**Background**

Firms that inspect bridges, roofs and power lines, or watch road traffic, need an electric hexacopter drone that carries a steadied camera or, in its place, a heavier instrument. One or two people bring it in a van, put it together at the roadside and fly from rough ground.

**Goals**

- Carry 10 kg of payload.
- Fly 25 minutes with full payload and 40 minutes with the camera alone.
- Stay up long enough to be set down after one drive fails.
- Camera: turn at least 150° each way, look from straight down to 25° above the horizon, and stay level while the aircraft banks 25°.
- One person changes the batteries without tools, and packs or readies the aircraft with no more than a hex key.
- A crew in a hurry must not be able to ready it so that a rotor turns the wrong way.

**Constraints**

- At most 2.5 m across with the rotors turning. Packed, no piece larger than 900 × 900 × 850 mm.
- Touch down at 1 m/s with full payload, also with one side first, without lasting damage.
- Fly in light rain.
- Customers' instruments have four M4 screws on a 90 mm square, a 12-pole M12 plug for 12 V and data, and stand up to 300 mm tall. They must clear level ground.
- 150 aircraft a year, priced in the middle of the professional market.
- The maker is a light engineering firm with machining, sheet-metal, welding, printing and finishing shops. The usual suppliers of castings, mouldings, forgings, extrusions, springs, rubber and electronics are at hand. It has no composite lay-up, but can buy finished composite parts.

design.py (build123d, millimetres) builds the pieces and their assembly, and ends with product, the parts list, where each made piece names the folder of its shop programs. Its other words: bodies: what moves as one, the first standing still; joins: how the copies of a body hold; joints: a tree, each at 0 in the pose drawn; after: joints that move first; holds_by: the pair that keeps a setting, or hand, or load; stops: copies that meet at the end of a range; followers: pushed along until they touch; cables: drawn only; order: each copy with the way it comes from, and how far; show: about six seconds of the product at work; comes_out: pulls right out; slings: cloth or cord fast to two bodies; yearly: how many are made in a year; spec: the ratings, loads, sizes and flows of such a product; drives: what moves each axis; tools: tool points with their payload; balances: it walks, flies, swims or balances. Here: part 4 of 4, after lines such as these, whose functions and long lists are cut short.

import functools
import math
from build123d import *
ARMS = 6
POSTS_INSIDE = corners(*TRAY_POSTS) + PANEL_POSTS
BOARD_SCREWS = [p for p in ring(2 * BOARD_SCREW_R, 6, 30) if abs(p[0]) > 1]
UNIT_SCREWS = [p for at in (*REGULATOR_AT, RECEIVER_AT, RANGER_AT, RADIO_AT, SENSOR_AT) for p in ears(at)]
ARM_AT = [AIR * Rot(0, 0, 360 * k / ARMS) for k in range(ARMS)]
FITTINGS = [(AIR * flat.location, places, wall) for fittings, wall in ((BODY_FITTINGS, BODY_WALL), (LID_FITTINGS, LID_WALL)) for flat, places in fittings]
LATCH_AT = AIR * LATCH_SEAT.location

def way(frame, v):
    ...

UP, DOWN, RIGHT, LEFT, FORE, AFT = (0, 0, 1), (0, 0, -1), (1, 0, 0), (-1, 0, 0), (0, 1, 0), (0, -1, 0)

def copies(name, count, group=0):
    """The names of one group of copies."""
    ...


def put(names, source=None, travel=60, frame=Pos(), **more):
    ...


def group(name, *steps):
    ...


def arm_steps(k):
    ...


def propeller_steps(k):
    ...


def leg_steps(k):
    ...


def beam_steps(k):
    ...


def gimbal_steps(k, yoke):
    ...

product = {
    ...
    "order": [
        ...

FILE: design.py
        put(copies("Tray post", len(POSTS_INSIDE)), UP, 180), put(copies("Belly screw", len(POSTS_INSIDE)), DOWN, 40),
        *beam_steps(0), *beam_steps(1),
        put(copies("Mount post", 4), DOWN, 20),
        put(copies("Deck screw", 12), UP, 180),
        put(copies("Whip antenna", 2), DOWN, 25), put(copies("Whip nut", 2), UP, 180),
        put(["Arming button-1", "Gimbal socket-1"], DOWN, 25), put(copies("Button nut", 2), UP, 25),
        *leg_steps(0), *leg_steps(1),
        group("board", put("Power board-1"), put(copies("Board terminal", 4) + copies("Arm socket", ARMS), UP, 15)),
        put("@board", UP, 180),
        put(["Regulator 5 V-1", "Regulator 12 V-1", "Control receiver-1", "Data radio-1", "Range sensor-1", "Current sensor-1"], UP, 180),
        put(copies("Unit screw", len(BOARD_SCREWS + UNIT_SCREWS)), UP, 180),
        *[put(f"Arm plug-{k + 1}", path=[list(Vector(way(ARM_AT[k], RIGHT)) * 8.5), [0, 0, 180]]) for k in range(ARMS)],
        put("Autopilot plate-1", UP, 180), put(copies("Autopilot screw", 2), UP, 180),
        put(copies("Autopilot damper", 4), UP, 180), put("Autopilot plate-2", UP, 180), put("Autopilot-1", UP, 180),
        group("foot plate", put("Foot plate-1"), put(copies("Foot insert", 2), DOWN, 10)),
        put("@foot plate", path=[[0, 0, -20], [-110, 0, 0], [0, 0, 70]]),
        group("saddle", put("Mast saddle-1"), put("Mast grommet-1", UP, 10)),
        put("@saddle", UP, 25), put("Mast foot-1", UP, 20), put(copies("Foot screw", 2), UP, 40),
        group("panel", put("Socket panel-1"), put(copies("Socket nut", 8), DOWN, 10), put(copies("Battery socket", 4), UP, 20), put(copies("Socket screw", 8), UP, 15)),
        put("@panel", path=[[0, 0, 30], [0, 30, 0], [0, 0, 100]]), put(copies("Tray screw", len(POSTS_INSIDE))[4:], UP, 120),
        put(copies("Ring lug", 4), UP, 160), put(copies("Lug screw", 4), UP, 160),
        group("tray", put("Tray-1"), put(["Battery mat-1", *copies("Stop pad", 2)], UP, 90)),
        put("@tray", UP, 130), put(copies("Tray screw", 4), UP, 120),
        put("Pack-1", UP, 140), put("Pack-4", UP, 140), put("Battery mat-2", UP, 60), put("Pack-2", UP, 140), put("Pack-3", UP, 140),
        put(copies("Strap", 2), in_place="threaded"), put(copies("Battery plug", 4), UP, 120),
        put(["Latch base-1", "Latch lever-1", "Latch loop-1"], UP, 30, LATCH_AT),
        put(copies("Fitting screw", 2, 1), UP, 20, LATCH_AT, aside={"Latch lever-1": list(Vector(way(LATCH_AT, UP)) * 40)}),
        group("lid", put("Lid-1"), put(copies("Vent mesh", 2), DOWN, 20), put(copies("Vent hood", 2), UP, 20), put("Ground plane-1", DOWN, 20), put("Stub antenna-1", UP, 20), put("Antenna nut-1", DOWN, 20),
              *[put(f"Backing plate-{k + 1}", DOWN, 15, FITTINGS[k][0]) for k in (2, 3)], put("Keeper-1", UP, 15, FITTINGS[3][0]), put(copies("Lid screw", 2, 1), UP, 15, FITTINGS[3][0]),
              put(["Hinge body leaf-1", "Hinge lid leaf-1"], (0, 1, 0.6), 20), put(copies("Lid screw", 2), UP, 15, FITTINGS[2][0])),
        put("@lid", UP, 60, aside={"Latch loop-1": [0, -50, 0]}),
        put(copies("Fitting screw", 2), UP, 15, FITTINGS[0][0]), put("Lid cord-1", in_place="tied"),
        group("mast", put("Mast lug-1"), put("Mast-1", UP, 30), put("Antenna dish-1", UP, 20), put("Satellite receiver-1", UP, 15),
              put(copies("Receiver screw", 2), UP, 15), put("Antenna cap-1", UP, 15)),
        put("@mast", UP, 30), put("Mast washer-1", FORE, 10), put("Mast bolt-1", FORE, 35), put("Mast nut-1", AFT, 20),
        *[step for k in range(ARMS) for step in arm_steps(k)],
        group("gimbal", put("Mount plate-1"), put(copies("Payload nut", 4), UP, 10), put(copies("Mount damper", 4), UP, 20), put("Gimbal plate-1", UP, 15),
              *gimbal_steps(0, "Pan yoke-1"), *gimbal_steps(1, "Roll yoke-1"), put("Yoke grommet-1", LEFT, 10),
              put("Gimbal controller-1", AFT, 15), put(copies("Case screw", 2), FORE, 15), *gimbal_steps(2, "Cradle-1"),
              put("Camera-1", RIGHT, 70), put(copies("Camera screw", 2), DOWN, 15)),
        put("@gimbal", DOWN, 30), put(copies("Mount screw", 4), DOWN, 15), put("Gimbal plug-1", path=[[0, 0, -15], [0, 30, 0], [0, 0, -40], [0, 120, 0]]),
        *[step for k in range(ARMS) for step in propeller_steps(k)],
    ],
    "show": [
        {"move": {f"rotor {k + 1}": (720 if k % 2 else -720) for k in range(ARMS)}, "seconds": 1.5, "steady": True},
        {"move": {"pan": 120, "tilt": -60, **{f"rotor {k + 1}": (2160 if k % 2 else -2160) for k in range(ARMS)}}, "seconds": 1.5, "steady": True},
        {"move": {"pan": -90, "roll": 25, "tilt": -90, **{f"rotor {k + 1}": (3600 if k % 2 else -3600) for k in range(ARMS)}}, "seconds": 1.5, "steady": True},
        {"move": {"pan": 0, "roll": 0, "tilt": 0, **{f"rotor {k + 1}": (5040 if k % 2 else -5040) for k in range(ARMS)}}, "seconds": 1.5, "steady": True},
    ],
    "spec": {"grams": 17700, "volts": 44.4, "watts": 3100,
             "loads": [{"on": "Motor plate-1", "newtons": 96, "way": UP}, {"on": "Mount plate-1", "newtons": 100, "way": DOWN}]},
}
